**Background**
We build handling robots, lease them to factories and pay for every repair. Each arm joint needs a sealed strain wave gear unit with a hollow input shaft. The motor, brake and encoder belong to the robot. The motor sits beside the joint and drives through a 9 mm wide HTD 3M belt with a working pull of 150 N. A failed unit is exchanged whole.

**Goals**
- Ratio 50 by the trade's naming, which is 51 to 1 with the housing held.
- Output torque: 51 N m rated, 115 N m at every start and stop, 242 N m momentarily in a collision.
- It carries the arm without further bearings: tilting moment 258 N m.
- Input speed: 3,000 rpm mean, 5,000 rpm peak.
- Lost motion at the output under 1 arcmin.
- A clear passage of 25 mm for cables in a guard tube.

**Constraints**
- At most 130 mm across, 80 mm long and 2.4 kg, with the belt pulley.
- Housing face: pilot 110 h7, twelve M4 bolts on a 102 mm circle. Their heads and washers stand 4.8 mm off the input side, and the belt must clear them.
- Output face: spigot 60 h7, sixteen M4 bolts on a 77 mm circle. All M4 bolts are class 12.9.
- Both shaft ends: 38 h7 outside, 29 H7 bore, six M3 threads on a 33.5 mm circle.
- Any mounting position, 0 to 40 °C, factory dust, no grease leaks.
- 3,000 units a year, at a factory cost of 550 euros or less.
- The maker is a mid-sized drive firm with machining, gear cutting, heat treatment, grinding and sheet metal work. Its regular suppliers offer castings, forgings, extrusions, plastics, rubber, sintered parts, coatings and bearings.

The designer's answer:

**What the joint asks**

At 51 to 1, and with an efficiency that I put at 0.7, 51 N m at the output needs 51 / (51 × 0.7) = 1.43 N m at the shaft, and 115 N m needs 3.2 N m. I carry the repeated peak at 127 N m in the strength sums, a tenth over the brief.

The harder number is the count. The toothed sleeve bends twice per input turn, so 3,000 rpm is 360,000 cycles an hour and ten million in 28 hours. It must live below its endurance limit.

**Keeping the middle open**

A cup-shaped flexspline would bolt to the output on a boss inside its own barrel. Between a 38 mm shaft and a 61.3 mm barrel bore there are under 12 mm a side. An M4 head takes 7 of them, which leaves some 4 mm of diaphragm to flex. I turn the flange outward into a hat instead. Its brim is clamped in the housing, the diaphragm gets 14 mm of width, and the whole inside is free for the shaft. The circular spline then becomes the output, which gives 51 to 1.

For the arm's load I first consider a pair of 85 x 110 x 13 angular contact bearings, the smallest whose bore goes round the output's M4 threads. With a 5 mm seal they need 31 mm where the hat leaves 20, so the unit grows to about 83 mm, over the limit, and their outer rings cover the 102 mm bolt circle. One crossed roller bearing round the barrel does the job: 36 rollers of 6 x 5.8 on an 85 mm pitch circle. If the 258 N m comes as 2.58 kN at 100 mm, the equivalent load is 2.58 + 2 × 258 / 85 = 8.65 kN. I estimate 30 kN static, a factor of 3.5.

Split rings would make the preload depend on how the robot's bolts are tightened. Both rings are therefore in one piece, of 100Cr6 hardened through to 60 HRC, and the rollers go in through a 9 mm radial hole. A plug closes it, pinned and then ground with its own ring. PA6 spacers with a 1.2 mm web keep the rollers apart.

**The sleeve that bends**

The flexspline has 100 teeth and the circular spline 102. The wave bearing pushes the sleeve out by 0.55 mm at two ends and lets it in by as much between them. A tooth tip at radius 32.25 then reaches 32.80, which is 0.75 mm into the ring's teeth and 0.15 mm off their roots. Across the cam it falls to 31.70 and passes the ring's tips by 0.35 mm.

The barrel wall is 0.35 mm. At 127 N m its shear is 127,000 / (2π × 30.8² × 0.35) = 61 MPa. The diaphragm thins to 0.25 mm at its waist and thickens toward bend and brim. I estimate 260 MPa reversed from the wave and 170 MPa steady at 127 N m, still to be tested. For 42CrMo4 at 40 HRC, with 440 MPa endurance and 1,250 MPa strength, 260/440 + 170/1,250 = 0.73, a safety of 1.4. That needs a wall ground on both sides. The blank is forged, since turning a 110 mm brim and a thin barrel from solid bar wastes most of the steel.

The barrel cones as it is sprung, so the teeth are eased both ways from the plane of the balls. A shifted involute lets an ordinary form of hob cut them, which serves the cost.

The circular spline is thick and hardly flexes. Ductile iron from continuously cast hollow bar is enough, and a broach cuts all its teeth in one pass; at 3,000 a year that pays for the tool. Its tips are rounded at 0.3 mm so that a tooth wound off its place by load does not land on them.

**Holding the cam true**

The teeth mesh with almost no play, so the cam has to run true to the circular spline. A separate cam on a coupling adds clearance and length. I make the shaft, journals and cam in one piece of tempered 42CrMo4 and finish the cam from the ground journals. The flexible bearing, 45.2 x 61.3 x 9, is bought.

Two 40 x 52 x 7 bearings carry the shaft, one in each cover. The sleeve thrusts the wave bearing axially by an estimated 310 N either way. The shaft and a 1 mm collar hand this to the inner rings, and a chosen shim leaves 0.05 mm of float.

Aluminium covers would be lighter, but 50 K of warming opens a 110 mm aluminium recess by 110 × 11e-6 × 50 = 0.06 mm against steel, three times the 0.02 mm of play there. The mass limit allows steel, so both covers are forged C45. The large cover's rim, 115 mm across, centres brim and outer ring in one recess.

**Belt and grease**

At 115 N m a 45-tooth pulley would load the belt to its full 150 N. I take 52 teeth: 3.2 N m / 24.8 mm is about 130 N. The pulley is aluminium, hobbed, with two stamped flanges. Its teeth start 5.5 mm behind the cover, so the belt passes the bolt heads with 0.7 mm to spare.

If the belt loads the shaft with 1.5 times its pull, 195 N, the lower bearing sees 195 × 51 / 27 = 370 N against a rating of 3.4 kN. Held there without pause, and before thrust, that is about 4,400 hours at 3,000 rpm, so the belt must not be overtightened.

The shaft seals' lips run at π × 0.038 × 5,000 / 60 = 9.9 m/s, so they are of fluoro rubber. The slow main seal can be nitrile. Four O-rings close the bolted joints, inside the bolt circles. No wires or hoses belong to the unit; the robot's cables pass through the shaft.

**Putting it together**

Rollers and spacers are fed into the bearing, then plug, pin and main seal follow. The flexspline's brim goes into the large cover, the output bearing over it, and four M3 screws hold the stack. The flexspline's mouth is squeezed oval and the shaft slides in with its bearings; the lower bearing enters the large cover's hub 1.5 mm before the wave bearing reaches the mouth. The circular spline is lowered on while the shaft turns slowly. Small cover, shaft seals and pulley come last.

The M3 screws only keep the unit together. With 6.2 kN in each M4 bolt and friction of 0.15, the housing joint holds 12 × 6,200 × 0.15 × 0.051 = 570 N m and the output joint about the same.

In service the pulley comes off with six screws, and both shaft seals are reached from outside. The main seal means opening the unit. Cam, flexspline and circular spline are matched sets, so that work belongs in our shop.

**Check against the brief**

- Ratio: met, 102 / (102 - 100) = 51 to 1 with the housing held.
- 51 N m rated and 115 N m repeated: missed, for want of margin at the repeated torque. The wall has margin; the tooth roots are the weak place, with an estimated safety of 1.3 at 51 N m and only 1.0 at 127 N m. More steel under the teeth, now 0.61 mm, carries more torque but is strained harder by the wave, and a rounder root than the present 0.15 mm leaves less of each gap to flex. Thickness, gap and rounding therefore have to be worked out together, until the roots come near the wall's 1.4; the model that follows does not have these stronger roots. If they tear, the arm falls, so before release they must be made stronger and pass fatigue tests at 127 N m that begin with a 242 N m jolt.
- 242 N m momentary: to be tested. The bolted joints hold it, but I expect the skin of the root fillets to yield, so the stronger roots must be laid out for this jolt too. If the motor drives into the collision, the belt takes up to 242 / (51 × 0.7) / 0.0248 = 273 N, well over its working pull of 150 N. Whether it then jumps or tears is to be settled with its maker.
- 258 N m tilting: met by a factor of 3.5 on the estimated static rating; the bearing's life is to be tested.
- 3,000 and 5,000 rpm: to be tested for heat and bearing life. Before that, the shaft bearings' hours need calculating with the thrust included, from your robot's real duty.
- Lost motion: to be tested; I estimate 26 arcsec.
- Passage: met, 28 mm at its narrowest, in the pulley, against 25 mm. That leaves 1.5 mm a side for the guard tube's wall and its gap.
- Size: met, 115 mm across of 130 mm allowed, and 72.5 mm long of 80 mm.
- Mass: met, an estimated 2.10 kg plus 0.045 kg for the pulley, against 2.4 kg.
- Standard faces and belt clearance: met in the diameters and bolt circles, which are drawn as you ask, and with 5.5 - 4.8 = 0.7 mm over the bolt heads. The h7 and H7 limits must still go on the drawings.
- Belt pull: to be tested. It is about 130 N at 115 N m if the efficiency is 0.7; at 0.61 the 150 N would be used up, and speeding up the shaft itself comes on top.
- Leaks, dust, mounting position and 0 to 40 °C: to be tested.
- 550 euros at 3,000 a year: not costed; our shop times and the suppliers' prices must be added up before release. The iron spline, the broach, the plain hob, the moulded spacers and the bought bearings serve it.

The gear can be driven backwards, so the robot's brake must hold the arm. Before your robot is released, that brake must act on the hollow shaft itself and close as soon as the shaft no longer follows the motor, because a brake on the motor loses the arm when the belt tears or the pulley is taken off. The brake is part of your robot and the model that follows does not have it, so a safe hold after a torn belt is still missed. Its place on the shaft has to be settled with you, and its torque and closing time worked out from your arm: holding 115 N m at the output takes up to 115 / 51 = 2.3 N m at the shaft, and catching an arm that already falls takes more.

design.py (build123d, millimetres) builds the pieces and their assembly, and ends with product, the parts list, where each made piece names the folder of its shop programs. Its other words: bodies: what moves as one, the first standing still; joins: how the copies of a body hold; joints: a tree, each at 0 in the pose drawn; flexible: thin and springy; couples: gears, screws, belts and cables; order: each copy with the way it comes from, and how far; show: about six seconds of the product at work; stands: false if it is held, hung or bolted down; mounted: what a wall, door or bench holds; set: formed after fitting; bends: pressed aside as the other moves; part_of: the larger machine; yearly: how many are made in a year; spec: the ratings, loads, sizes and flows of such a product; tolerances: datums, sizes and fits that matter, by piece.

FILE: design.py
"""Sealed hollow-shaft strain wave gear unit, size 25, ratio 50, with a timing pulley on its input."""
import math

from build123d import *


# Heights (_Z, _TOP) count along the axis from the back face of the large cover, in each turned piece too.

# ---- Edges and fits
BREAK = 0.3  # edges, and the mouths of holes
LEAD = 0.5  # lead-in of pilots and seats
BEVEL = 1
PILOT_PLAY = 0.01  # ground pilots, gauged to their recesses: together they hold the cam within 0.01 of the circular spline's axis
SLIP = 0.05  # turned rings on ground journals
BEARING_PRESS, JOURNAL_BAND = 0.01, [-0.008, 0.003]  # k5 journals: the slim inner rings grow by most of the press, which leaves the balls their clearance
CAM_PRESS = 0.02  # the wave bearing on its cam

# ---- Fasteners and static seals
M3, M3_PITCH, M3_CLEAR = 3, 0.5, 3.4
M4, M4_PITCH, M4_CLEAR = 4, 0.7, 4.5
HEAD_D, HEAD_H, SOCKET_AF, SOCKET_DEPTH = 5.5, 3, 2.5, 1.65  # ISO 4762 M3
CBORE_D, CBORE_DEPTH = 6, 3.2
HOUSING_SCREW_L, OUTPUT_SCREW_L, PULLEY_SCREW_L = 10, 16, 12
SCREWS = 4  # in each cover, set with thread locker
DOWEL_D, DOWEL_CLEAR, SHORT_DOWEL, LONG_DOWEL = 3, 3.1, 10, 16  # one dowel clocks each bolted stack
DOWEL_ENTRY = 2  # into a cover; both ends lie in blind holes
CORD, GLAND_W, GLAND_DEPTH = 1.2, 1.6, 0.9  # O-rings, squeezed by a quarter
LARGE_ORING, SMALL_ORING = 92, 68

# ---- Housing flange, the standard face of size 25: pilot 110 h7, 12 x 4.5 on 102
HOUSING_D, HOUSING_TOP = 110, 26
HOUSING_PCD, HOUSING_BOLTS = 102, 12
HOUSING_SCREW_ANGLE, HOUSING_DOWEL_ANGLE = 75, 82
HOUSING_TAP_DEPTH, HOUSING_DOWEL_DEPTH = 6.5, 5.5

# ---- Output flange, the standard face of size 25: spigot 60 h7, 16 x M4 on 77
FLANGE_D, FLANGE_Z, FLANGE_TOP = 90, 35, 43.5
SPIGOT_D, SPIGOT_TOP = 60, 49.5
OUTPUT_PCD, OUTPUT_BOLTS = 77, 16
OUTPUT_SCREW_ANGLE = 1.5 * 360 / OUTPUT_BOLTS
OUTPUT_DOWEL_ANGLE = 3.5 * 360 / OUTPUT_BOLTS
OUTPUT_TAP_DEPTH, OUTPUT_SCREW_DEPTH, OUTPUT_DOWEL_DEPTH = 6.5, 5.5, 4.5

# ---- Bolt circles: diameter, count, angle of the first hole
HOUSING_BOLT_HOLES = (HOUSING_PCD, HOUSING_BOLTS, 0)
HOUSING_SCREW_HOLES = (HOUSING_PCD, SCREWS, HOUSING_SCREW_ANGLE)
HOUSING_DOWEL_HOLE = (HOUSING_PCD, 1, HOUSING_DOWEL_ANGLE)
OUTPUT_BOLT_HOLES = (OUTPUT_PCD, OUTPUT_BOLTS, 0)
OUTPUT_SCREW_HOLES = (OUTPUT_PCD, SCREWS, OUTPUT_SCREW_ANGLE)
OUTPUT_DOWEL_HOLE = (OUTPUT_PCD, 1, OUTPUT_DOWEL_ANGLE)

# ---- Large cover
COVER_D, RIM_TOP = 115, 10.5
RECESS_D = HOUSING_D + 0.01  # fine-bored in one holding with the bearing seat
BRIM_Z = 5  # the flexspline's seat
HUB_TOP = 21.5  # so high that it guides the lower bearing before the wave bearing meets the flexspline
HUB_D, HUB_DRAFT, HUB_FILLET = 55.5, 5.5, 3  # the hub's outside stays as forged
WEB_Z, WEB_D, SEAT_BORE = 4, 82, 86  # so does the web, which ramps up to the seat

# ---- Gearing: 100 teeth in 102 give 50 to 1 with the circular spline held, and 51 to 1 with the housing held.
# The wave bearing springs the flexspline out by WAVE at both ends of the cam, where its teeth then stand 0.75 deep
# in the circular spline's and 0.15 clear of the roots, and lets it in by as much across the cam, where the tips pass each other by 0.35.
# That is in the plane of the balls, where half the teeth lie within 0.02 of their flanks. The barrel cones, and springs 0.42 at the inner end
# of the teeth and 0.68 at the open end, so the teeth are eased both ways from the balls and bear along their whole face.
# The flanks touch without play, so cam, flexspline and circular spline are gauged and matched in sets.
FLEX_TEETH, RING_TEETH = 100, 102
RATIO = RING_TEETH / (RING_TEETH - FLEX_TEETH)
WAVE = 0.55
MODULE, PRESSURE_ANGLE, SHIFT, THINNING = 0.6, 14.5, 3.35, 0.05
TEETH_Z, TEETH_TOP, TOOTH_TIP_D, ROOT_FILLET = 26, 37, 64.5, 0.15
EASE = 0.17  # from the balls to the open end, tips and gaps sink by this much in a taper
TIP_EASE = 0.27  # and to the inner end the tips alone
RING_TIP_D, RING_ROOT_D = 64.1, 65.9
RING_GAP_WIDTHS = (1.06, 0.6, 0.24)  # at tip, middle and root: the room that a flexspline tooth sweeps
RING_TIP_R = 0.3  # rounded tips lead in each flexspline tooth, which the load has wound off its place

# ---- Flexspline, of 42CrMo4 at 40 HRC (1250 MPa, yield 1100). Its wall is ground on both sides, and 99 in 100 bear 440 MPa reversed for ever.
# The wave bends it by 260 MPa either way, twice a turn. Torque and the wave bearing's thrust add a steady 70 MPa at 51 N m and 170 at 127 N m:
# a safety of 1.5 and 1.4 against fatigue. 242 N m with 310 N of thrust bring the peak to 530 MPa, half the yield.
FLEX_BORE, BARREL_T = 61.3, 0.35
BARREL_D = FLEX_BORE + 2 * BARREL_T
BRIM_TOP, BRIM_BORE = 8, 90
WAIST_D, WAIST_T = 78, 0.25  # the diaphragm's thinnest place
DIAPHRAGM_Z = BRIM_TOP - WAIST_T
BEND_SWELL, BRIM_SWELL = 0.3, 0.15  # from there it thickens in an arc, on top toward the bend and underneath toward the brim
BEND_R, KNEE_R, BRIM_FILLET = 1.5, 1.8, 0.8  # the bend's hollow and round sides
RUN_OUT = 2  # cone from the barrel up to the teeth

# ---- Circular spline
SPLINE_D, SPLINE_Z = 85, 28
SPLINE_TOP = 38  # inside the small cover's skirt
SPLINE_FOOT = 24  # its spigot bears on 2.5 of the inner ring's bore, below the O-ring

# ---- Crossed roller bearing, its rings hardened through to 60 HRC:
ROLLER_PCD, ROLLER_Z, ROLLERS = 85, 14.5, 36
ROLLER_D, ROLLER_L = 6, 5.8
ROLLER_PLAY = 0.005  # the rollers' grade is chosen to turn this into a light preload
ROLLER_STEP = 360 / ROLLERS
VEE = (ROLLER_D + ROLLER_PLAY) / math.sqrt(2)  # from a roller's centre to the apex of either groove
RELIEF_W, RELIEF_DEPTH = 0.8, 0.3  # grinding relief at each apex and under the main seal
OUTER_RING_BORE = 86
INNER_RING_D = 84
INNER_RING_BORE, INNER_RING_Z = SMALL_ORING, 9  # the circular spline's spigot enters this bore
PLUG_D, PLUG_L, PLUG_ANGLE, PLUG_PRESS = 9, 11.8, 105, 0.01  # the rollers' loading hole, at the back
PIN_HOLE, PIN_L = (HOUSING_PCD, 1, PLUG_ANGLE), 16  # the plug's pin; its hole goes through, so that it can be driven out after grinding
SPACER_SIDE, SPACER_T, SPACER_WEB, SPACER_R, GREASE_HOLE = 5.6, 2.6, 1.2, 3.2, 1.5  # pushed together, the whole train has 2.1 of slack
SPACER_TILT, SPACER_SET = 2.5, 0.15  # between two crossed rollers a spacer tilts and settles inward

# ---- Lip seals, each pressed down to a shoulder. The bolt holes leave the shaft's ends and the inner ring no room for
# the long noses of ISO 6194, so each lip is slid on over a tapered fitting sleeve.
MAIN_SEAL_OD, SHAFT_SEAL_OD = 94, 47
MAIN_SEAL_W, SHAFT_SEAL_W = 5, 4
MAIN_SEAL_Z, LOWER_SEAL_Z = 20.8, 4
LOWER_SEAL_TOP, UPPER_SEAL_Z = LOWER_SEAL_Z + SHAFT_SEAL_W, SPIGOT_TOP - SHAFT_SEAL_W
RIB_D = 45.5  # in each cover, the shoulder between bearing and seal
SEAL_LEAD_ANGLE, BORE_LEAD, TRACK_LEAD = 20, 1, 2  # lead-ins of the seals' bores and of the main seal's track

# ---- Shaft bearings, 6808 ZZ. The flexspline thrusts the wave bearing with up to 310 N, inward as it drives and outward as it brakes:
# the shaft's flange and the collar hand that to the bearings' inner rings, and the outer rings bear on the covers.
BEARING_BORE, BEARING_OD, BEARING_W = 40, 52, 7
BEARING_BALL, BEARING_BALLS, BEARING_GROOVE, SHIELD_T = 3, 28, 0.6, 0.2
BEARING_PCD = (BEARING_BORE + BEARING_OD) / 2
LOWER_BEARING_Z, UPPER_BEARING_Z = 10, 37
LOWER_BEARING_TOP, UPPER_BEARING_TOP = LOWER_BEARING_Z + BEARING_W, UPPER_BEARING_Z + BEARING_W
SHIM_BORE, SHIM_D, SHIM_T, END_FLOAT = 47, 51.5, 0.3, 0.05  # the shim's thickness is chosen to leave this float
SHIM_SEAT_Z = UPPER_BEARING_TOP + SHIM_T + END_FLOAT

# ---- Wave generator
CAM_D, CAM_Z, CAM_W = 45.2, 27, 9
CAM_TOP, CAM_R = CAM_Z + CAM_W, (CAM_D + CAM_PRESS) / 2
BALL_Z = CAM_Z + CAM_W / 2
CAM_BLANK_D, CAM_LEAD = 47, 1.2
WAVE_BALL, WAVE_BALLS, WAVE_GROOVE = 5.556, 23, 0.4
WAVE_PCD = (CAM_D + FLEX_BORE) / 2
RETAINER_W, RETAINER_H, RETAINER_GAP, POCKET_D = 2.6, 6.8, 0.2, 5.8
STOP_D, STOP_T = 55, 2  # the shaft's flange: the wave bearing is pressed down to it, and it keeps the ball retainer from creeping out
SHOULDER_D, BEARING_COLLAR_D = 44, 47

# ---- Hollow shaft, the standard ends of size 25: 38 h7, bore 29 H7, 6 x M3 on 33.5
SHAFT_D, SHAFT_BORE, SHAFT_L = 38, 29, 55.5
JOURNAL_D, TRACK_TOP = BEARING_BORE + BEARING_PRESS, 8  # the lower seal's track ends in a cone
SLEEVE_BORE = JOURNAL_D + SLIP
SHAFT_PCD, SHAFT_SCREWS, SHAFT_TAP_DEPTH = 33.5, 6, 6
SHAFT_HOLES = (SHAFT_PCD, SHAFT_SCREWS, 0)

# ---- Input pulley, an accessory, for an HTD 3M belt 9 wide. The robot's belt is of the high-power grade, with a working pull of 150 N or more.
PULLEY_TEETH, PULLEY_D, PULLEY_FACE = 52, 48.9, 10
PULLEY_MODULE, PULLEY_ANGLE, PULLEY_SHIFT, PULLEY_THINNING = 0.9, 14.5, 1, 0.54  # an involute hob cuts the round grooves
PULLEY_TOP = -5.5  # upper end of the teeth: the belt clears the robot's M4 bolt heads, 4.8 high on their washers
PULLEY_Z = PULLEY_TOP - PULLEY_FACE
PULLEY_BORE, PULLEY_WEB, PULLEY_RECESS = 28, 7, 40
COLLAR_D, COLLAR_H, COLLAR_BORE = 42, 2, SHAFT_D + 0.03  # centres it on the shaft
CHEEK_D, CHEEK_BORE, CHEEK_T, CHEEK_FLARE = 53, 44, 0.91, 12  # its two flanges
CHEEK_SEAT_D, CHEEK_SEAT_L, BEAD = 43.9, 1.5, 0.35  # the seat's edge is rolled over each flange
LIFT = CHEEK_SEAT_L - PULLEY_Z  # from the pulley's end to the large cover

UP = (Align.CENTER, Align.CENTER, Align.MIN)
DOWN = (Align.CENTER, Align.CENTER, Align.MAX)


# ---------------------------------------------------------------- shared features
def half_section(*corners):
    """An outline to revolve about z. A corner is (diameter, height) or (diameter, height, chamfer)."""
    with BuildSketch(Plane.XZ) as section:
        Polygon(*[(d / 2, z) for d, z, *_ in corners], align=None)
        for d, z, *size in corners:
            if size:
                chamfer(section.vertices().sort_by_distance((d / 2, z, 0))[0], size[0])
    return section.sketch


def rim(part, d, z):
    """The round edge of that diameter at that height."""
    return part.edges().filter_by(GeomType.CIRCLE).filter_by(lambda edge: math.isclose(edge.radius, d / 2)).sort_by_distance((0, 0, z))[0]


def gland(bore, top):
    """The section of a face groove for an O-ring."""
    return half_section((bore, top), (bore, top - GLAND_DEPTH), (bore + 2 * GLAND_W, top - GLAND_DEPTH), (bore + 2 * GLAND_W, top))


def seal_lead(d, z, out, inside=True):
    """Corners of a seal's lead-in, from the face at z inward; out is 1 if that face looks up, else -1."""
    length = BORE_LEAD if inside else TRACK_LEAD
    flare = 2 * length * math.tan(math.radians(SEAL_LEAD_ANGLE))
    return [(d + flare if inside else d - flare, z), (d, z - out * length)]


def on_circle(circle, z, below=False):
    """Places on a bolt circle in the face at z; holes go down from it, or up if it is an underside."""
    pcd, count, start = circle
    return [Rot(0, 0, start + 360 * k / count) * Pos(pcd / 2, 0, z) * Rot(180 * below, 0, 0) for k in range(count)]


def drill_point(d):
    return d / 2 / math.tan(math.radians(70))


def blind_hole(d, depth, pitch=0, chamfered=True):
    """A hole with its drill point; a thread is drilled three pitches deeper at its core size."""
    core, floor = d - pitch, depth + 3 * pitch
    mouth = [(d + BREAK, 0), (d, -BREAK / 2)] if chamfered else [(d, 0)]
    step = [(d, -depth), (core, -depth)] if pitch else []
    with BuildPart() as hole:
        revolve(half_section((0, 0), *mouth, *step, (core, -floor), (0, -floor - drill_point(core))), Axis.Z)
    return hole.part


def vee_groove(land_d, way):
    """Corners of a 90 degree raceway with its relief, from below upward; way is 1 in a bore and -1 on a shaft."""
    mouth = VEE - abs(land_d - ROLLER_PCD) / 2
    neck, floor = ROLLER_PCD + way * (2 * VEE - RELIEF_W), ROLLER_PCD + way * 2 * (VEE + RELIEF_DEPTH)
    half = [(land_d, mouth), (neck, RELIEF_W / 2), (floor, RELIEF_W / 2)]
    return [(d, ROLLER_Z - h) for d, h in half] + [(d, ROLLER_Z + h) for d, h in reversed(half)]


def tooth_gap(radii, widths, root_fillet=0):
    """The gap between two teeth, about the x axis, with arcs for flanks through three widths."""
    flank = [(math.sqrt(r * r - w * w / 4), w / 2) for r, w in zip(radii, widths)]
    other = [(x, -y) for x, y in flank]
    with BuildSketch() as gap:
        with BuildLine():
            ThreePointArc(*flank)
            Line(flank[-1], other[-1])
            ThreePointArc(*other)
            Line(other[0], flank[0])
        make_face()
        if root_fillet:
            fillet(vertices().group_by(Axis.X)[0], root_fillet)
    return gap.sketch


def hobbed_gap(tip_d, module, teeth, pressure_angle, shift, thinning, root_fillet=0):
    """The gap between two involute teeth, from its root to just past their tips."""
    angle, root = math.radians(pressure_angle), module * (teeth / 2 - 1.25 + shift)
    radii = (root, (root + tip_d / 2) / 2, tip_d / 2 + 0.1)
    rolls = [math.acos(module * teeth / 2 * math.cos(angle) / r) for r in radii]
    half = (math.pi / 2 - 2 * shift * math.tan(angle) + thinning / module) / teeth - math.tan(angle) + angle
    return tooth_gap(radii, [2 * r * (half + math.tan(roll) - roll) for r, roll in zip(radii, rolls)], root_fillet)


# ---------------------------------------------------------------- housing
def make_large_cover():
    hub_foot = HUB_D + 2 * (HUB_TOP - WEB_Z) * math.tan(math.radians(HUB_DRAFT))
    with BuildPart() as cover:
        revolve(half_section(
            *reversed(seal_lead(SHAFT_SEAL_OD, 0, -1)), (COVER_D, 0, LEAD), (COVER_D, RIM_TOP, LEAD), (RECESS_D, RIM_TOP, LEAD), (RECESS_D, BRIM_Z),
            (SEAT_BORE, BRIM_Z), (WEB_D, WEB_Z), (hub_foot, WEB_Z), (HUB_D, HUB_TOP), (BEARING_OD, HUB_TOP, LEAD),
            (BEARING_OD, LOWER_BEARING_Z), (RIB_D, LOWER_BEARING_Z), (RIB_D, LOWER_SEAL_TOP), (SHAFT_SEAL_OD, LOWER_SEAL_TOP)), Axis.Z)
        fillet(rim(cover, hub_foot, WEB_Z), HUB_FILLET)
        revolve(gland(LARGE_ORING, BRIM_Z), Axis.Z, mode=Mode.SUBTRACT)
        with Locations(*on_circle(HOUSING_BOLT_HOLES, 0, below=True)):
            CounterSinkHole(M4_CLEAR / 2, M4_CLEAR / 2 + BREAK, BRIM_Z, 90)
        with Locations(*on_circle(HOUSING_SCREW_HOLES, 0, below=True)):
            CounterBoreHole(M3_CLEAR / 2, CBORE_D / 2, CBORE_DEPTH, BRIM_Z)
        with Locations(*on_circle(HOUSING_DOWEL_HOLE, BRIM_Z)):
            add(blind_hole(DOWEL_CLEAR, DOWEL_ENTRY + LEAD, chamfered=False), mode=Mode.SUBTRACT)
    return cover.part


def flexspline_section():
    bore, barrel, brim, recess = FLEX_BORE / 2, BARREL_D / 2, (HOUSING_D - PILOT_PLAY) / 2, BRIM_BORE / 2
    waist, tip = WAIST_D / 2, TOOTH_TIP_D / 2
    root, bend, knee = (recess, DIAPHRAGM_Z - BRIM_SWELL), (barrel, BRIM_TOP + BEND_SWELL), (bore, DIAPHRAGM_Z)
    with BuildSketch(Plane.XZ) as section:
        with BuildLine():
            Polyline(root, (recess, BRIM_Z), (brim, BRIM_Z), (brim, BRIM_TOP), (waist, BRIM_TOP))
            TangentArc((waist, BRIM_TOP), bend, tangent=(-1, 0))
            Polyline(bend, (barrel, TEETH_Z - RUN_OUT), (tip - TIP_EASE, TEETH_Z), (tip, BALL_Z), (tip - EASE, TEETH_TOP), (bore, TEETH_TOP), knee, (waist, DIAPHRAGM_Z))
            TangentArc((waist, DIAPHRAGM_Z), root, tangent=(1, 0))
        make_face()
        for corner, radius in ((root, BRIM_FILLET), (bend, BEND_R), (knee, KNEE_R)):
            fillet(vertices().sort_by_distance(corner)[0], radius)
        chamfer(vertices().group_by(Axis.X)[-1], LEAD)
        chamfer(vertices().sort_by_distance((bore, TEETH_TOP))[0], BREAK)  # leads the wave bearing in
    return section.sketch


def make_flexspline():
    # In the unit the wave bearing springs it oval and into mesh; it is drawn free and round as it is made, with the bearing WAVE into its wall
    gap = Plane.XY.offset(BALL_Z) * hobbed_gap(TOOTH_TIP_D, MODULE, FLEX_TEETH, PRESSURE_ANGLE, SHIFT, THINNING, ROOT_FILLET)
    taper = Vector(-EASE, 0, TEETH_TOP - BALL_Z)
    with BuildPart() as cut:  # one gap: straight below the balls, sinking above them
        extrude(gap, amount=BALL_Z - TEETH_Z + RUN_OUT, dir=(0, 0, -1))
        extrude(gap, amount=taper.length + LEAD, dir=taper)
    with BuildPart() as flexspline:
        revolve(flexspline_section(), Axis.Z)
        with PolarLocations(0, FLEX_TEETH, 180 / FLEX_TEETH):
            add(cut.part, mode=Mode.SUBTRACT)
        for d, circle in ((M4_CLEAR, HOUSING_BOLT_HOLES), (M3_CLEAR, HOUSING_SCREW_HOLES), (DOWEL_CLEAR, HOUSING_DOWEL_HOLE)):
            with Locations(*on_circle(circle, BRIM_TOP)):
                Hole(d / 2, BRIM_TOP - BRIM_Z)
    return flexspline.part


def make_outer_ring():
    relief_d, relief_top = MAIN_SEAL_OD + 2 * RELIEF_DEPTH, MAIN_SEAL_Z + RELIEF_W
    with BuildPart() as ring:
        revolve(half_section(
            (BRIM_BORE, BRIM_TOP), (OUTER_RING_BORE, BRIM_TOP + BEVEL), *vee_groove(OUTER_RING_BORE, 1), (OUTER_RING_BORE, MAIN_SEAL_Z),
            (relief_d, MAIN_SEAL_Z), (relief_d, relief_top), (MAIN_SEAL_OD, relief_top),
            *reversed(seal_lead(MAIN_SEAL_OD, HOUSING_TOP, 1)), (HOUSING_D - PILOT_PLAY, HOUSING_TOP, BREAK), (HOUSING_D - PILOT_PLAY, BRIM_TOP, LEAD)), Axis.Z)
        revolve(gland(LARGE_ORING, BRIM_TOP + GLAND_DEPTH), Axis.Z, mode=Mode.SUBTRACT)
        with Locations(*on_circle(HOUSING_BOLT_HOLES, HOUSING_TOP)):
            CounterSinkHole(M4_CLEAR / 2, M4_CLEAR / 2 + BREAK, HOUSING_TOP - BRIM_TOP, 90)
        with Locations(*on_circle(HOUSING_SCREW_HOLES, BRIM_TOP, below=True)):
            add(blind_hole(M3, HOUSING_TAP_DEPTH, M3_PITCH), mode=Mode.SUBTRACT)
        with Locations(*on_circle(HOUSING_DOWEL_HOLE, BRIM_TOP, below=True)):
            add(blind_hole(DOWEL_D, HOUSING_DOWEL_DEPTH), mode=Mode.SUBTRACT)
        with Locations(Rot(0, 0, PLUG_ANGLE) * Pos(HOUSING_D / 2, 0, ROLLER_Z) * Rot(0, 90, 0)):  # the rollers' loading hole
            CounterSinkHole(PLUG_D / 2, PLUG_D / 2 + LEAD, HOUSING_D / 2, 90)
        with Locations(*on_circle(PIN_HOLE, BRIM_TOP, below=True)):
            CounterSinkHole(DOWEL_D / 2, (DOWEL_D + BREAK) / 2, HOUSING_TOP - BRIM_TOP, 90)
    return ring.part


def make_plug():
    """Closes the loading hole and carries the raceway across it; it lies on +x. It is ground flush while pinned in its own ring, and stays with that ring."""
    with BuildPart() as plug:
        with BuildSketch(Plane.YZ.offset(OUTER_RING_BORE / 2)):
            with Locations((0, ROLLER_Z)):
                Circle((PLUG_D + PLUG_PRESS) / 2)
        extrude(amount=PLUG_L)
        revolve(half_section(*vee_groove(ROLLER_PCD, 1)), Axis.Z, mode=Mode.SUBTRACT)
        with Locations((HOUSING_PCD / 2, 0, ROLLER_Z)):
            Hole(DOWEL_D / 2, PLUG_D)
    return plug.part


def make_spacer():
    """Cradles two crossed rollers, one in each face."""
    with BuildPart() as spacer:
        with BuildSketch():
            RectangleRounded(SPACER_SIDE, SPACER_SIDE, BEVEL)
            Circle(GREASE_HOLE / 2, mode=Mode.SUBTRACT)
        extrude(amount=SPACER_T / 2, both=True)
        for side, lie in ((1, (0, 90, 0)), (-1, (90, 0, 0))):
            with Locations((0, 0, side * (SPACER_WEB / 2 + SPACER_R))):
                Cylinder(SPACER_R, 2 * SPACER_SIDE, rotation=lie, mode=Mode.SUBTRACT)
    return spacer.part


# ---------------------------------------------------------------- output
def make_inner_ring():
    gland_d, gland_z = SMALL_ORING + 2 * GLAND_W, SPLINE_Z - GLAND_DEPTH
    with BuildPart() as ring:
        revolve(half_section(
            (INNER_RING_BORE, INNER_RING_Z, LEAD), (INNER_RING_D, INNER_RING_Z, BREAK), *vee_groove(INNER_RING_D, -1),
            *reversed(seal_lead(INNER_RING_D, SPLINE_Z, 1, inside=False)), (gland_d, SPLINE_Z), (gland_d, gland_z), (INNER_RING_BORE, gland_z, BREAK)), Axis.Z)
        with Locations(*on_circle(OUTPUT_BOLT_HOLES, SPLINE_Z)):
            add(blind_hole(M4, OUTPUT_TAP_DEPTH, M4_PITCH), mode=Mode.SUBTRACT)
        with Locations(*on_circle(OUTPUT_SCREW_HOLES, SPLINE_Z)):
            add(blind_hole(M3, OUTPUT_SCREW_DEPTH, M3_PITCH), mode=Mode.SUBTRACT)
        with Locations(*on_circle(OUTPUT_DOWEL_HOLE, SPLINE_Z)):
            add(blind_hole(DOWEL_D, OUTPUT_DOWEL_DEPTH), mode=Mode.SUBTRACT)
    return ring.part


def toothed_bore():
    """The circular spline's bore, with its tooth gaps and the rounded tips between them."""
    radii = (RING_TIP_D / 2 - 0.01, (RING_TIP_D + RING_ROOT_D) / 4, RING_ROOT_D / 2)
    with BuildSketch(Plane.XY.offset(SPLINE_FOOT)) as bore:
        Circle(RING_TIP_D / 2)
        with PolarLocations(0, RING_TEETH, 180 / RING_TEETH):
            add(tooth_gap(radii, RING_GAP_WIDTHS))
        fillet(vertices().filter_by(lambda corner: math.hypot(corner.X, corner.Y) < radii[1]), RING_TIP_R)
    return bore.sketch


def make_circular_spline():
    """The rigid ring with the inside teeth; one of them stands on +x."""
    od, spigot = SPLINE_D - PILOT_PLAY, INNER_RING_BORE - PILOT_PLAY
    with BuildPart() as spline:
        revolve(half_section((RING_TIP_D, SPLINE_FOOT, LEAD), (spigot, SPLINE_FOOT, BREAK), (spigot, SPLINE_Z),
                             (od, SPLINE_Z, LEAD), (od, SPLINE_TOP, LEAD), (RING_TIP_D, SPLINE_TOP, BREAK)), Axis.Z)
        extrude(toothed_bore(), amount=SPLINE_TOP - SPLINE_FOOT, mode=Mode.SUBTRACT)
        for d, circle in ((M4_CLEAR, OUTPUT_BOLT_HOLES), (M3_CLEAR, OUTPUT_SCREW_HOLES), (DOWEL_CLEAR, OUTPUT_DOWEL_HOLE)):
            with Locations(*on_circle(circle, SPLINE_TOP)):
                Hole(d / 2, SPLINE_TOP - SPLINE_Z)
    return spline.part


def make_small_cover():
    with BuildPart() as cover:
        revolve(half_section(
            (BEARING_OD, SPLINE_TOP, LEAD), (SPLINE_D, SPLINE_TOP), (SPLINE_D, FLANGE_Z, LEAD), (FLANGE_D, FLANGE_Z, LEAD),
            (FLANGE_D, FLANGE_TOP, LEAD), (SPIGOT_D, FLANGE_TOP), (SPIGOT_D, SPIGOT_TOP, BEVEL), *seal_lead(SHAFT_SEAL_OD, SPIGOT_TOP, 1),
            (SHAFT_SEAL_OD, UPPER_SEAL_Z), (RIB_D, UPPER_SEAL_Z), (RIB_D, SHIM_SEAT_Z), (BEARING_OD, SHIM_SEAT_Z)), Axis.Z)
        fillet(rim(cover, SPIGOT_D, FLANGE_TOP), BREAK)
        revolve(gland(SMALL_ORING, SPLINE_TOP + GLAND_DEPTH), Axis.Z, mode=Mode.SUBTRACT)
        with Locations(*on_circle(OUTPUT_BOLT_HOLES, FLANGE_TOP)):
            CounterSinkHole(M4_CLEAR / 2, M4_CLEAR / 2 + BREAK, FLANGE_TOP - SPLINE_TOP, 90)
        with Locations(*on_circle(OUTPUT_SCREW_HOLES, FLANGE_TOP)):
            CounterBoreHole(M3_CLEAR / 2, CBORE_D / 2, CBORE_DEPTH, FLANGE_TOP - SPLINE_TOP)
            CounterSinkHole(CBORE_D / 2, CBORE_D / 2 + BREAK, CBORE_DEPTH, 90)
        with Locations(*on_circle(OUTPUT_DOWEL_HOLE, SPLINE_TOP, below=True)):
            add(blind_hole(DOWEL_CLEAR, DOWEL_ENTRY + LEAD, chamfered=False), mode=Mode.SUBTRACT)
    return cover.part


# ---------------------------------------------------------------- input
def make_shaft():
    with BuildPart() as shaft:
        revolve(half_section(
            (SHAFT_BORE, 0, BREAK), (SHAFT_D, 0, LEAD), (SHAFT_D, TRACK_TOP), (JOURNAL_D, LOWER_BEARING_Z - LEAD), (JOURNAL_D, LOWER_BEARING_TOP),
            (SHOULDER_D, LOWER_BEARING_TOP), (SHOULDER_D, CAM_Z - STOP_T), (STOP_D, CAM_Z - STOP_T, BREAK), (STOP_D, CAM_Z),
            (CAM_BLANK_D, CAM_Z), (CAM_BLANK_D, CAM_TOP, CAM_LEAD), (JOURNAL_D, CAM_TOP), (JOURNAL_D, UPPER_BEARING_TOP, LEAD),
            (SHAFT_D, UPPER_BEARING_TOP), (SHAFT_D, SHAFT_L, LEAD), (SHAFT_BORE, SHAFT_L, BREAK)), Axis.Z)
        fillet(rim(shaft, SHOULDER_D, CAM_Z - STOP_T), BEVEL)
        with BuildSketch(Plane.XY.offset(CAM_Z)):  # the cam, long along x
            Circle(CAM_BLANK_D)
            Ellipse(CAM_R + WAVE, CAM_R - WAVE, mode=Mode.SUBTRACT)
        extrude(amount=CAM_W, mode=Mode.SUBTRACT)
        with Locations(*on_circle(SHAFT_HOLES, 0, below=True), *on_circle(SHAFT_HOLES, SHAFT_L)):
            add(blind_hole(M3, SHAFT_TAP_DEPTH, M3_PITCH), mode=Mode.SUBTRACT)
    return shaft.part


def make_bearing_collar():
    """Lies between the wave bearing and the upper bearing, and keeps the wave bearing on the cam."""
    with BuildPart() as collar:
        revolve(half_section((SLEEVE_BORE, CAM_TOP, BREAK), (BEARING_COLLAR_D, CAM_TOP), (BEARING_COLLAR_D, UPPER_BEARING_Z), (SLEEVE_BORE, UPPER_BEARING_Z)), Axis.Z)
    return collar.part


def make_pulley(bead=BEAD):
    """bead is 0 until the flanges are on."""
    seat_top = PULLEY_TOP + CHEEK_SEAT_L
    with BuildPart() as pulley:
        revolve(half_section(
            (PULLEY_BORE, -PULLEY_WEB), (PULLEY_RECESS, -PULLEY_WEB), (PULLEY_RECESS, -LIFT, LEAD), (CHEEK_SEAT_D, -LIFT), (CHEEK_SEAT_D, PULLEY_Z),
            (PULLEY_D, PULLEY_Z), (PULLEY_D, PULLEY_TOP), (CHEEK_SEAT_D, PULLEY_TOP), (CHEEK_SEAT_D, seat_top), (COLLAR_D, seat_top),
            (COLLAR_D, COLLAR_H, BREAK), (COLLAR_BORE, COLLAR_H, BREAK), (COLLAR_BORE, 0), (PULLEY_BORE, 0)), Axis.Z)
        if bead:
            for root, end in ((PULLEY_TOP + CHEEK_T, seat_top), (PULLEY_Z - CHEEK_T, -LIFT)):
                revolve(half_section((CHEEK_SEAT_D, root), (CHEEK_SEAT_D + 2 * bead, root), (CHEEK_SEAT_D, end)), Axis.Z)
        with BuildSketch(Plane.XY.offset(PULLEY_Z)):
            with PolarLocations(0, PULLEY_TEETH, 180 / PULLEY_TEETH):
                add(hobbed_gap(PULLEY_D, PULLEY_MODULE, PULLEY_TEETH, PULLEY_ANGLE, PULLEY_SHIFT, PULLEY_THINNING))
        extrude(amount=PULLEY_FACE, mode=Mode.SUBTRACT)
        with Locations(*on_circle(SHAFT_HOLES, 0)):
            Hole(M3_CLEAR / 2, PULLEY_WEB)
    return pulley.part


def cheek_face(inner_d, outer_d, height):
    """Corners of a pulley flange's face (height 0) or back (CHEEK_T): flat beside the teeth, and flared beyond them."""
    flare = math.radians(CHEEK_FLARE)
    knee = PULLEY_D - 2 * height * math.tan(flare / 2)
    return [(inner_d, height), (knee, height), (outer_d, height + (outer_d - knee) / 2 * math.tan(flare))]


def make_cheek():
    with BuildPart() as cheek:
        revolve(half_section(*cheek_face(CHEEK_BORE, CHEEK_D, 0), *reversed(cheek_face(CHEEK_BORE, CHEEK_D, CHEEK_T))), Axis.Z)
    return cheek.part


# ---------------------------------------------------------------- bought parts
def make_roller():
    with BuildPart() as roller:
        Cylinder(ROLLER_D / 2, ROLLER_L)
        chamfer(roller.edges().filter_by(GeomType.CIRCLE), BREAK)
    return roller.part


def ball_ring(seat_d, width, pcd, ball, groove_depth):
    """A bearing ring on z = 0, from its seat to the shoulders of its ball groove."""
    land_d = pcd + math.copysign(ball - 2 * groove_depth, seat_d - pcd)
    with BuildPart() as ring:
        revolve(half_section((seat_d, 0, BREAK), (land_d, 0), (land_d, width), (seat_d, width, BREAK)), Axis.Z)
        with Locations((0, 0, width / 2)):
            Torus(pcd / 2, 0.51 * ball, mode=Mode.SUBTRACT)
    return ring.part


def make_wave_ring(seat_d):
    """A ring of the flexible bearing, as it is sprung over the cam."""
    with BuildPart() as ring:
        add(ball_ring(seat_d, CAM_W, WAVE_PCD, WAVE_BALL, WAVE_GROOVE))
        scale(by=(1 + 2 * WAVE / seat_d, 1 - 2 * WAVE / seat_d, 1), about=(0, 0, 0))
    return ring.part


def make_wave_ball():
    with BuildPart() as ball:
        Sphere(WAVE_BALL / 2)
    return ball.part


def make_retainer():
    """A comb, open toward the small cover."""
    with BuildPart() as retainer:
        with BuildSketch(Plane.XY.offset(RETAINER_GAP)):
            Circle((WAVE_PCD + RETAINER_W) / 2)
            Circle((WAVE_PCD - RETAINER_W) / 2, mode=Mode.SUBTRACT)
        extrude(amount=RETAINER_H)
        with PolarLocations(WAVE_PCD / 2, WAVE_BALLS):
            with Locations((0, 0, CAM_W / 2)):
                Cylinder(POCKET_D / 2, 2 * RETAINER_W, rotation=(0, 90, 0), mode=Mode.SUBTRACT)
                Box(2 * RETAINER_W, POCKET_D, CAM_W, align=UP, mode=Mode.SUBTRACT)
    return retainer.part


def make_bearing_outer():
    """With its two shields."""
    lip, root = BEARING_PCD - BEARING_BALL / 2, BEARING_PCD + BEARING_BALL
    with BuildPart() as ring:
        add(ball_ring(BEARING_OD, BEARING_W, BEARING_PCD, BEARING_BALL, BEARING_GROOVE))
        for z in (LEAD, BEARING_W - LEAD - SHIELD_T):
            revolve(half_section((lip, z), (root, z), (root, z + SHIELD_T), (lip, z + SHIELD_T)), Axis.Z)
    return ring.part


def make_bearing_inner():
    return ball_ring(BEARING_BORE, BEARING_W, BEARING_PCD, BEARING_BALL, BEARING_GROOVE)


def make_bearing_balls():
    with BuildPart() as balls:
        with BuildSketch(Plane.XZ):  # the cage
            with Locations((BEARING_PCD / 2, BEARING_W / 2 + 0.2 * BEARING_BALL)):
                Rectangle(0.35 * BEARING_BALL, 0.8 * BEARING_BALL)
        revolve(axis=Axis.Z)
        with Locations((0, 0, BEARING_W / 2)):
            with PolarLocations(BEARING_PCD / 2, BEARING_BALLS):
                Sphere(BEARING_BALL / 2)
    return balls.part


def make_seal(shaft_d, od, width):
    """Rotary shaft seal with a dust lip and a garter spring; its air side lies on z = 0, and its lips sit on the shaft. Heights are parts of its width."""
    case = [(0.3, 0), (0, 0.1), (0, 0.9), (0.3, 1), (1.1, 1), (1.3, 0.94), (1.3, 0.28)]  # in from the housing
    lips = [(1.5, 0.28), (1.25, 0.42), (1.5, 0.56), (1.5, 0.76), (1.8, 0.8), (1.8, 0.88), (1.5, 0.95), (1.15, 0.95),
            (0, 0.72), (0.9, 0.3), (0, 0.14), (0, 0.08), (0.6, 0.1), (0.9, 0)]  # out from the shaft
    with BuildPart() as seal:
        with BuildSketch(Plane.XZ):
            Polygon(*[(od / 2 - a, z * width) for a, z in case], *[(shaft_d / 2 + a, z * width) for a, z in lips], align=None)
            with Locations((shaft_d / 2 + 1.7, 0.66 * width)):
                Circle(0.35)
        revolve(axis=Axis.Z)
    return seal.part


def make_shim():
    with BuildPart() as shim:
        with BuildSketch():
            Circle(SHIM_D / 2)
            Circle(SHIM_BORE / 2, mode=Mode.SUBTRACT)
        extrude(amount=SHIM_T)
    return shim.part


def make_oring(bore):
    with BuildPart() as oring:
        Torus((bore + CORD) / 2, CORD / 2)
    return oring.part


def make_screw(length):
    with BuildPart() as screw:
        revolve(half_section((0, -length), (M3, -length, BREAK), (M3, 0), (HEAD_D, 0), (HEAD_D, HEAD_H, BREAK), (0, HEAD_H)), Axis.Z)
        with BuildSketch(Plane.XY.offset(HEAD_H)):
            RegularPolygon(SOCKET_AF / 2, 6, major_radius=False)
        extrude(amount=-SOCKET_DEPTH, mode=Mode.SUBTRACT)
    return screw.part


def make_dowel(length):
    with BuildPart() as dowel:
        revolve(half_section((0, 0), (DOWEL_D, 0, BREAK), (DOWEL_D, length, BREAK), (0, length)), Axis.Z)
    return dowel.part


# ---------------------------------------------------------------- assembly
UNIT = Pos(0, 0, LIFT)
OUTPUT = UNIT * Rot(0, 0, -180 / RING_TEETH)  # a tooth gap faces each end of the cam
OVER = Rot(180, 0, 0)


def at_height(z):
    return UNIT * Pos(0, 0, z)


def in_raceway(step, lean, inward=0, tilt=0):
    """A place in the rollers' channel, so many pitches from the plug, with z along the channel and leaning about it."""
    return UNIT * Rot(0, 0, PLUG_ANGLE + step * ROLLER_STEP) * Pos(ROLLER_PCD / 2 - inward, 0, ROLLER_Z) * Rot(-90 - tilt, 0, 0) * Rot(0, 0, lean)


def on_cam(k):
    """The place of a ball of the wave bearing, on its oval track."""
    angle, long, short = 2 * math.pi * k / WAVE_BALLS, WAVE_PCD / 2 + WAVE, WAVE_PCD / 2 - WAVE
    radius = long * short / math.hypot(short * math.cos(angle), long * math.sin(angle))
    return UNIT * Rot(0, 0, math.degrees(angle)) * Pos(radius, 0, BALL_Z)

if __name__ == "__main__":
    roller, spacer, wave_ball, cheek = make_roller(), make_spacer(), make_wave_ball(), make_cheek()
    bearing_outer, bearing_inner, bearing_balls = make_bearing_outer(), make_bearing_inner(), make_bearing_balls()
    shaft_seal, large_oring, small_oring = make_seal(SHAFT_D, SHAFT_SEAL_OD, SHAFT_SEAL_W), make_oring(LARGE_ORING), make_oring(SMALL_ORING)
    housing_screw, output_screw, pulley_screw = make_screw(HOUSING_SCREW_L), make_screw(OUTPUT_SCREW_L), make_screw(PULLEY_SCREW_L)
    bearings = [at_height(LOWER_BEARING_Z), at_height(UPPER_BEARING_Z)]
    assembly = Compound(children=[
        UNIT * make_large_cover(),  # Large cover-1
        UNIT * make_flexspline(),  # Flexspline-1
        UNIT * make_outer_ring(),  # Outer ring-1
        UNIT * Rot(0, 0, PLUG_ANGLE) * make_plug(),  # Loading plug-1
        UNIT * on_circle(PIN_HOLE, BRIM_TOP + BREAK)[0] * make_dowel(PIN_L),  # Plug pin-1
        *[in_raceway(k, 45 + 90 * k) * Rot(0, 90, 0) * roller for k in range(ROLLERS)],  # Roller
        *[in_raceway(k + 0.5, 135 + 90 * k, SPACER_SET, SPACER_TILT * (-1) ** k) * spacer for k in range(ROLLERS)],  # Roller spacer
        OUTPUT * make_inner_ring(),  # Inner ring-1
        OUTPUT * make_circular_spline(),  # Circular spline-1
        OUTPUT * make_small_cover(),  # Small cover-1
        UNIT * make_shaft(),  # Hollow shaft-1
        UNIT * make_bearing_collar(),  # Bearing collar-1
        at_height(CAM_Z) * make_wave_ring(CAM_D),  # Wave bearing inner ring-1
        at_height(CAM_Z) * make_wave_ring(FLEX_BORE),  # Wave bearing outer ring-1
        at_height(CAM_Z) * make_retainer(),  # Wave bearing retainer-1
        *[on_cam(k) * wave_ball for k in range(WAVE_BALLS)],  # Wave bearing ball
        *[place * bearing_outer for place in bearings],  # Shaft bearing outer ring
        *[place * bearing_inner for place in bearings],  # Shaft bearing inner ring
        *[place * bearing_balls for place in bearings],  # Shaft bearing balls
        at_height(UPPER_BEARING_TOP) * make_shim(),  # Shim-1
        at_height(MAIN_SEAL_Z + MAIN_SEAL_W) * OVER * make_seal(INNER_RING_D, MAIN_SEAL_OD, MAIN_SEAL_W),  # Main seal-1
        at_height(LOWER_SEAL_Z) * shaft_seal,  # Shaft seal-1
        at_height(SPIGOT_TOP) * OVER * shaft_seal,  # Shaft seal-2
        *[at_height(z) * large_oring for z in (BRIM_Z - GLAND_DEPTH / 2, BRIM_TOP + GLAND_DEPTH / 2)],  # Large O-ring
        *[at_height(z) * small_oring for z in (SPLINE_Z - GLAND_DEPTH / 2, SPLINE_TOP + GLAND_DEPTH / 2)],  # Small O-ring
        UNIT * on_circle(HOUSING_DOWEL_HOLE, BRIM_Z - DOWEL_ENTRY)[0] * make_dowel(SHORT_DOWEL),  # Housing dowel-1
        OUTPUT * on_circle(OUTPUT_DOWEL_HOLE, SPLINE_TOP + DOWEL_ENTRY - LONG_DOWEL)[0] * make_dowel(LONG_DOWEL),  # Output dowel-1
        *[UNIT * place * housing_screw for place in on_circle(HOUSING_SCREW_HOLES, CBORE_DEPTH, below=True)],  # Housing screw
        *[OUTPUT * place * output_screw for place in on_circle(OUTPUT_SCREW_HOLES, FLANGE_TOP - CBORE_DEPTH)],  # Output screw
        UNIT * make_pulley(),  # Pulley-1
        at_height(PULLEY_TOP) * cheek,  # Pulley flange-1
        at_height(PULLEY_Z) * OVER * cheek,  # Pulley flange-2
        *[UNIT * place * pulley_screw for place in on_circle(SHAFT_HOLES, -PULLEY_WEB, below=True)],  # Pulley screw
    ])


# ---------------------------------------------------------------- product
ABOVE, BELOW = [0, 0, 1], [0, 0, -1]
RADIAL = [math.cos(math.radians(PLUG_ANGLE)), math.sin(math.radians(PLUG_ANGLE)), 0]
NUDGE = 0.8  # the last two spacers are pushed apart to let the last roller in
RATED_NM, MOMENTARY_NM, TILTING_NM, THRUST_N, EFFICIENCY = 51, 242, 258, 310, 0.7
LEVER = 100  # from the rollers to the side load that gives the tilting moment
UNIT_GRAMS, PULLEY_GRAMS = 2100, 45
JOURNAL_POINTS = [[JOURNAL_D / 2, 0, z + BEARING_W / 2] for z in (LOWER_BEARING_Z, UPPER_BEARING_Z)]
BLACK, GROUND = "blackened steel", "ground steel"
FLEXIBLE_BEARING = f"flexible ball bearing {CAM_D} x {FLEX_BORE} x {CAM_W}"
SHAFT_BEARING = f"thin section bearing {BEARING_BORE} x {BEARING_OD} x {BEARING_W}, radial, 3.4 kN"


def copies(name, count):
    return [f"{name}-{k + 1}" for k in range(count)]


def put(names, way, travel):
    return {"put": names if isinstance(names, list) else [names], "from": way, "travel": travel}


def shaft_bearing(k):
    return [f"Shaft bearing {part}-{k}" for part in ("outer ring", "inner ring", "balls")]


def fill_raceway():
    """Rollers and spacers go in through the loading hole and are pushed round to their places, the far side first."""
    train = {f"{name}-{k + 1}": ((k + shift) * ROLLER_STEP + 180) % 360 - 180 for name, shift in (("Roller", 0), ("Roller spacer", 0.5)) for k in range(ROLLERS)}
    *pushed, last = sorted(train, key=lambda name: -abs(train[name]))
    aside = {name: [math.copysign(NUDGE, train[name]) * v for v in (-RADIAL[1], RADIAL[0], 0)] for name in pushed[-2:]}
    steps = [{**put(name, RADIAL, 20), "turn": {"at": [0, 0, 0], "axis": ABOVE, "angle": -train[name]}} for name in pushed]
    return [*steps, {**put(last, RADIAL, 20), "aside": aside}]


WAVE_BEARING = ["Wave bearing inner ring-1", "Wave bearing outer ring-1", "Wave bearing retainer-1", *copies("Wave bearing ball", WAVE_BALLS)]

product = {
    "name": "Strain wave gear unit, size 25, ratio 50, hollow shaft",
    "yearly": 3000,
    "part_of": "robot joint",
    "pieces": {
        "Large cover": {"folder": "large_cover", "material": "steel C45", "finish": BLACK},
        "Small cover": {"folder": "small_cover", "material": "steel C45", "finish": BLACK},
        "Flexspline": {"folder": "flexspline", "material": "alloy steel 42CrMo4", "finish": "bright steel", "flexible": True},
        "Circular spline": {"folder": "circular_spline", "material": "ductile iron", "finish": BLACK},
        "Outer ring": {"folder": "outer_ring", "material": "bearing steel 100Cr6", "finish": BLACK},
        "Inner ring": {"folder": "inner_ring", "material": "bearing steel 100Cr6", "finish": BLACK},
        "Loading plug": {"folder": "loading_plug", "material": "bearing steel 100Cr6", "finish": BLACK},
        "Roller spacer": {"folder": "roller_spacer", "material": "PA6", "finish": "white plastic"},
        "Hollow shaft": {"folder": "hollow_shaft", "material": "alloy steel 42CrMo4", "finish": GROUND},
        "Bearing collar": {"folder": "bearing_collar", "material": "steel C45", "finish": "bright steel"},
        "Pulley": {"folder": "pulley", "material": "aluminium 6061-T6", "finish": "aluminium", "set": True},
        "Pulley flange": {"folder": "pulley_flange", "material": "steel DC01", "finish": "brass"},
        "Roller": {"bought": f"cylindrical roller {ROLLER_D} x {ROLLER_L}, graded", "material": "bearing steel", "finish": GROUND, "grams": 1.3},
        "Wave bearing inner ring": {"bought": FLEXIBLE_BEARING, "material": "bearing steel", "finish": GROUND, "grams": 15},
        "Wave bearing outer ring": {"bought": FLEXIBLE_BEARING, "material": "bearing steel", "finish": GROUND, "grams": 20},
        "Wave bearing ball": {"bought": FLEXIBLE_BEARING, "material": "bearing steel", "finish": "chrome", "grams": 0.7},
        "Wave bearing retainer": {"bought": FLEXIBLE_BEARING, "material": "PA6-GF30", "finish": "#d8c9a0 plastic", "grams": 1.8},
        "Shaft bearing outer ring": {"bought": SHAFT_BEARING, "material": "bearing steel", "finish": GROUND, "grams": 16},
        "Shaft bearing inner ring": {"bought": SHAFT_BEARING, "material": "bearing steel", "finish": GROUND, "grams": 13.3},
        "Shaft bearing balls": {"bought": SHAFT_BEARING, "material": "steel balls in a brass cage", "finish": "brass", "grams": 3.5},
        "Shim": {"bought": f"shim ring {SHIM_BORE} x {SHIM_D} x {SHIM_T}, steel, in steps of {END_FLOAT}", "material": "spring steel", "finish": "bright steel", "grams": 0.8},
        "Main seal": {"bought": f"rotary shaft seal {INNER_RING_D} x {MAIN_SEAL_OD} x {MAIN_SEAL_W}, type AS, nbr", "material": "rubber NBR", "finish": "black rubber", "grams": 12},
        # fluoro rubber, as these two lips run at the input's speed
        "Shaft seal": {"bought": f"rotary shaft seal {SHAFT_D} x {SHAFT_SEAL_OD} x {SHAFT_SEAL_W}, type AS, fkm", "material": "rubber FKM", "finish": "black rubber", "grams": 4},
        "Large O-ring": {"bought": f"ORING {LARGE_ORING}x{CORD}"},
        "Small O-ring": {"bought": f"ORING {SMALL_ORING}x{CORD}"},
        "Housing dowel": {"bought": f"ISO2338 {DOWEL_D}x{SHORT_DOWEL}"},
        "Output dowel": {"bought": f"ISO2338 {DOWEL_D}x{LONG_DOWEL}"},
        "Plug pin": {"bought": f"ISO2338 {DOWEL_D}x{PIN_L}"},
        "Housing screw": {"bought": f"ISO4762 M3x{HOUSING_SCREW_L}"},
        "Output screw": {"bought": f"ISO4762 M3x{OUTPUT_SCREW_L}"},
        "Pulley screw": {"bought": f"ISO4762 M3x{PULLEY_SCREW_L}"},
    },
    "bodies": {
        "housing": ["Large cover-1", "Flexspline-1", "Outer ring-1"],
        "output": ["Inner ring-1", "Circular spline-1", "Small cover-1", "Shaft seal-2", "Shaft bearing outer ring-2", "Shim-1",
                   "Output dowel-1", *copies("Small O-ring", 2), *copies("Output screw", SCREWS)],
        "input": ["Hollow shaft-1", "Bearing collar-1", *WAVE_BEARING, *copies("Shaft bearing inner ring", 2), *copies("Shaft bearing balls", 2),
                  "Pulley-1", *copies("Pulley flange", 2), *copies("Pulley screw", SHAFT_SCREWS)],
    },
    "joins": [
        ["Main seal-1", "Outer ring-1", "press"], ["Shaft seal-1", "Large cover-1", "press"], ["Shaft seal-2", "Small cover-1", "press"],
        ["Housing dowel-1", "Outer ring-1", "press"], ["Plug pin-1", "Outer ring-1", "press"], ["Output dowel-1", "Inner ring-1", "press"],
        ["Loading plug-1", "Outer ring-1", "press"],  # the light press keeps the grease in and the plug on its centre, and the pin carries the load
        ["Wave bearing inner ring-1", "Hollow shaft-1", "press"],
        *[[ring, "Hollow shaft-1", "press"] for ring in copies("Shaft bearing inner ring", 2)],
        *[["Pulley-1", flange, "stake"] for flange in copies("Pulley flange", 2)],
    ],
    "joints": [
        {"name": "input", "type": "hinge", "on": "housing", "moves": "input", "at": [0, 0, LIFT + LOWER_BEARING_Z + BEARING_W / 2], "axis": ABOVE},
        {"name": "output", "type": "hinge", "on": "housing", "moves": "output", "at": [0, 0, LIFT + ROLLER_Z], "axis": ABOVE},
    ],
    "couples": [{"follows": "output", "drive": "input", "ratio": 1 / RATIO, "between": ["Circular spline-1", "Wave bearing outer ring-1"]}],
    "bends": [["Flexspline-1", "Wave bearing outer ring-1"]],
    # teeth, wave bearing and rollers are packed with lithium grease on the way, which is not drawn
    "order": [
        {"group": "output bearing", "steps": [
            {"put": ["Outer ring-1"]}, put("Inner ring-1", ABOVE, 25), *fill_raceway(), put("Loading plug-1", RADIAL, 15), put("Plug pin-1", BELOW, 20),
            put("Main seal-1", ABOVE, 10), put("Large O-ring-2", BELOW, 5), put("Housing dowel-1", BELOW, 10), put("Output dowel-1", ABOVE, 10)]},
        {"group": "wave generator", "steps": [
            {"put": ["Hollow shaft-1"]}, put(WAVE_BEARING, ABOVE, 30), put("Bearing collar-1", ABOVE, 25),
            put(shaft_bearing(1), BELOW, 20), put(shaft_bearing(2), ABOVE, 20)]},
        {"group": "small cover", "steps": [{"put": ["Small cover-1"]}, put("Shim-1", BELOW, 15), put("Small O-ring-2", BELOW, 10)]},
        {"group": "pulley", "steps": [{"put": ["Pulley-1"]}, put("Pulley flange-1", ABOVE, 10), put("Pulley flange-2", BELOW, 10)]},
        {"put": ["Large cover-1"]}, put("Large O-ring-1", ABOVE, 15),
        put("Flexspline-1", ABOVE, 15), put("@output bearing", ABOVE, 40), put(copies("Housing screw", SCREWS), BELOW, 15),
        # the flexspline's mouth stands 9 free: a gripper squeezes it oval along the cam, and the wave generator slides in
        put("@wave generator", ABOVE, 45), put("Small O-ring-1", ABOVE, 15),
        # the teeth now have their working oval; the shaft is turned slowly until both lobes find their gaps, and the circular spline drops on
        put("Circular spline-1", ABOVE, 35),
        put("@small cover", ABOVE, 25), put(copies("Output screw", SCREWS), ABOVE, 30), put("Shaft seal-2", ABOVE, 15), put("Shaft seal-1", BELOW, 10),
        put("@pulley", BELOW, 10), put(copies("Pulley screw", SHAFT_SCREWS), BELOW, 20),
    ],
    "show": [{"move": {"input": 360}, "seconds": 1.5}, {"move": {"input": 90 * RATIO}, "seconds": 3, "steady": True}, {"move": {"input": 0}, "seconds": 2}],
    "tolerances": {"Hollow shaft": {"datums": [[(JOURNAL_D + SHOULDER_D) / 4, 0, LOWER_BEARING_TOP], JOURNAL_POINTS[0]],
                                    "features": [{"at": point, "size": JOURNAL_BAND} for point in JOURNAL_POINTS]}},
    "stands": False,
    "mounted": ["Outer ring-1"],
    "spec": {
        "size": [COVER_D, COVER_D, SHAFT_L + LIFT],
        "grams": UNIT_GRAMS + PULLEY_GRAMS,
        "mates": [["Outer ring-1", f"PCD {HOUSING_PCD}"], ["Small cover-1", f"PCD {OUTPUT_PCD}"], ["Hollow shaft-1", f"PCD {SHAFT_PCD}"]],
        "work": [{"drive": "input", "by": "motor", "out": "output", "travel": 360 / RATIO, "newtons": 1000 * RATED_NM, "rated": 1000 * RATED_NM / RATIO / EFFICIENCY}],
        # the robot's own 12 and 16 M4 bolts clamp the two stacks and hold 570 N m; they are not drawn
        "loads": [{"joint": "output", "newton_metres": MOMENTARY_NM}, {"on": "Hollow shaft-1", "newtons": THRUST_N, "way": BELOW},
                  {"on": "Small cover-1", "newtons": 1000 * TILTING_NM / LEVER, "way": [1, 0, 0], "at": [0, 0, LIFT + ROLLER_Z + LEVER]}],
    },
}
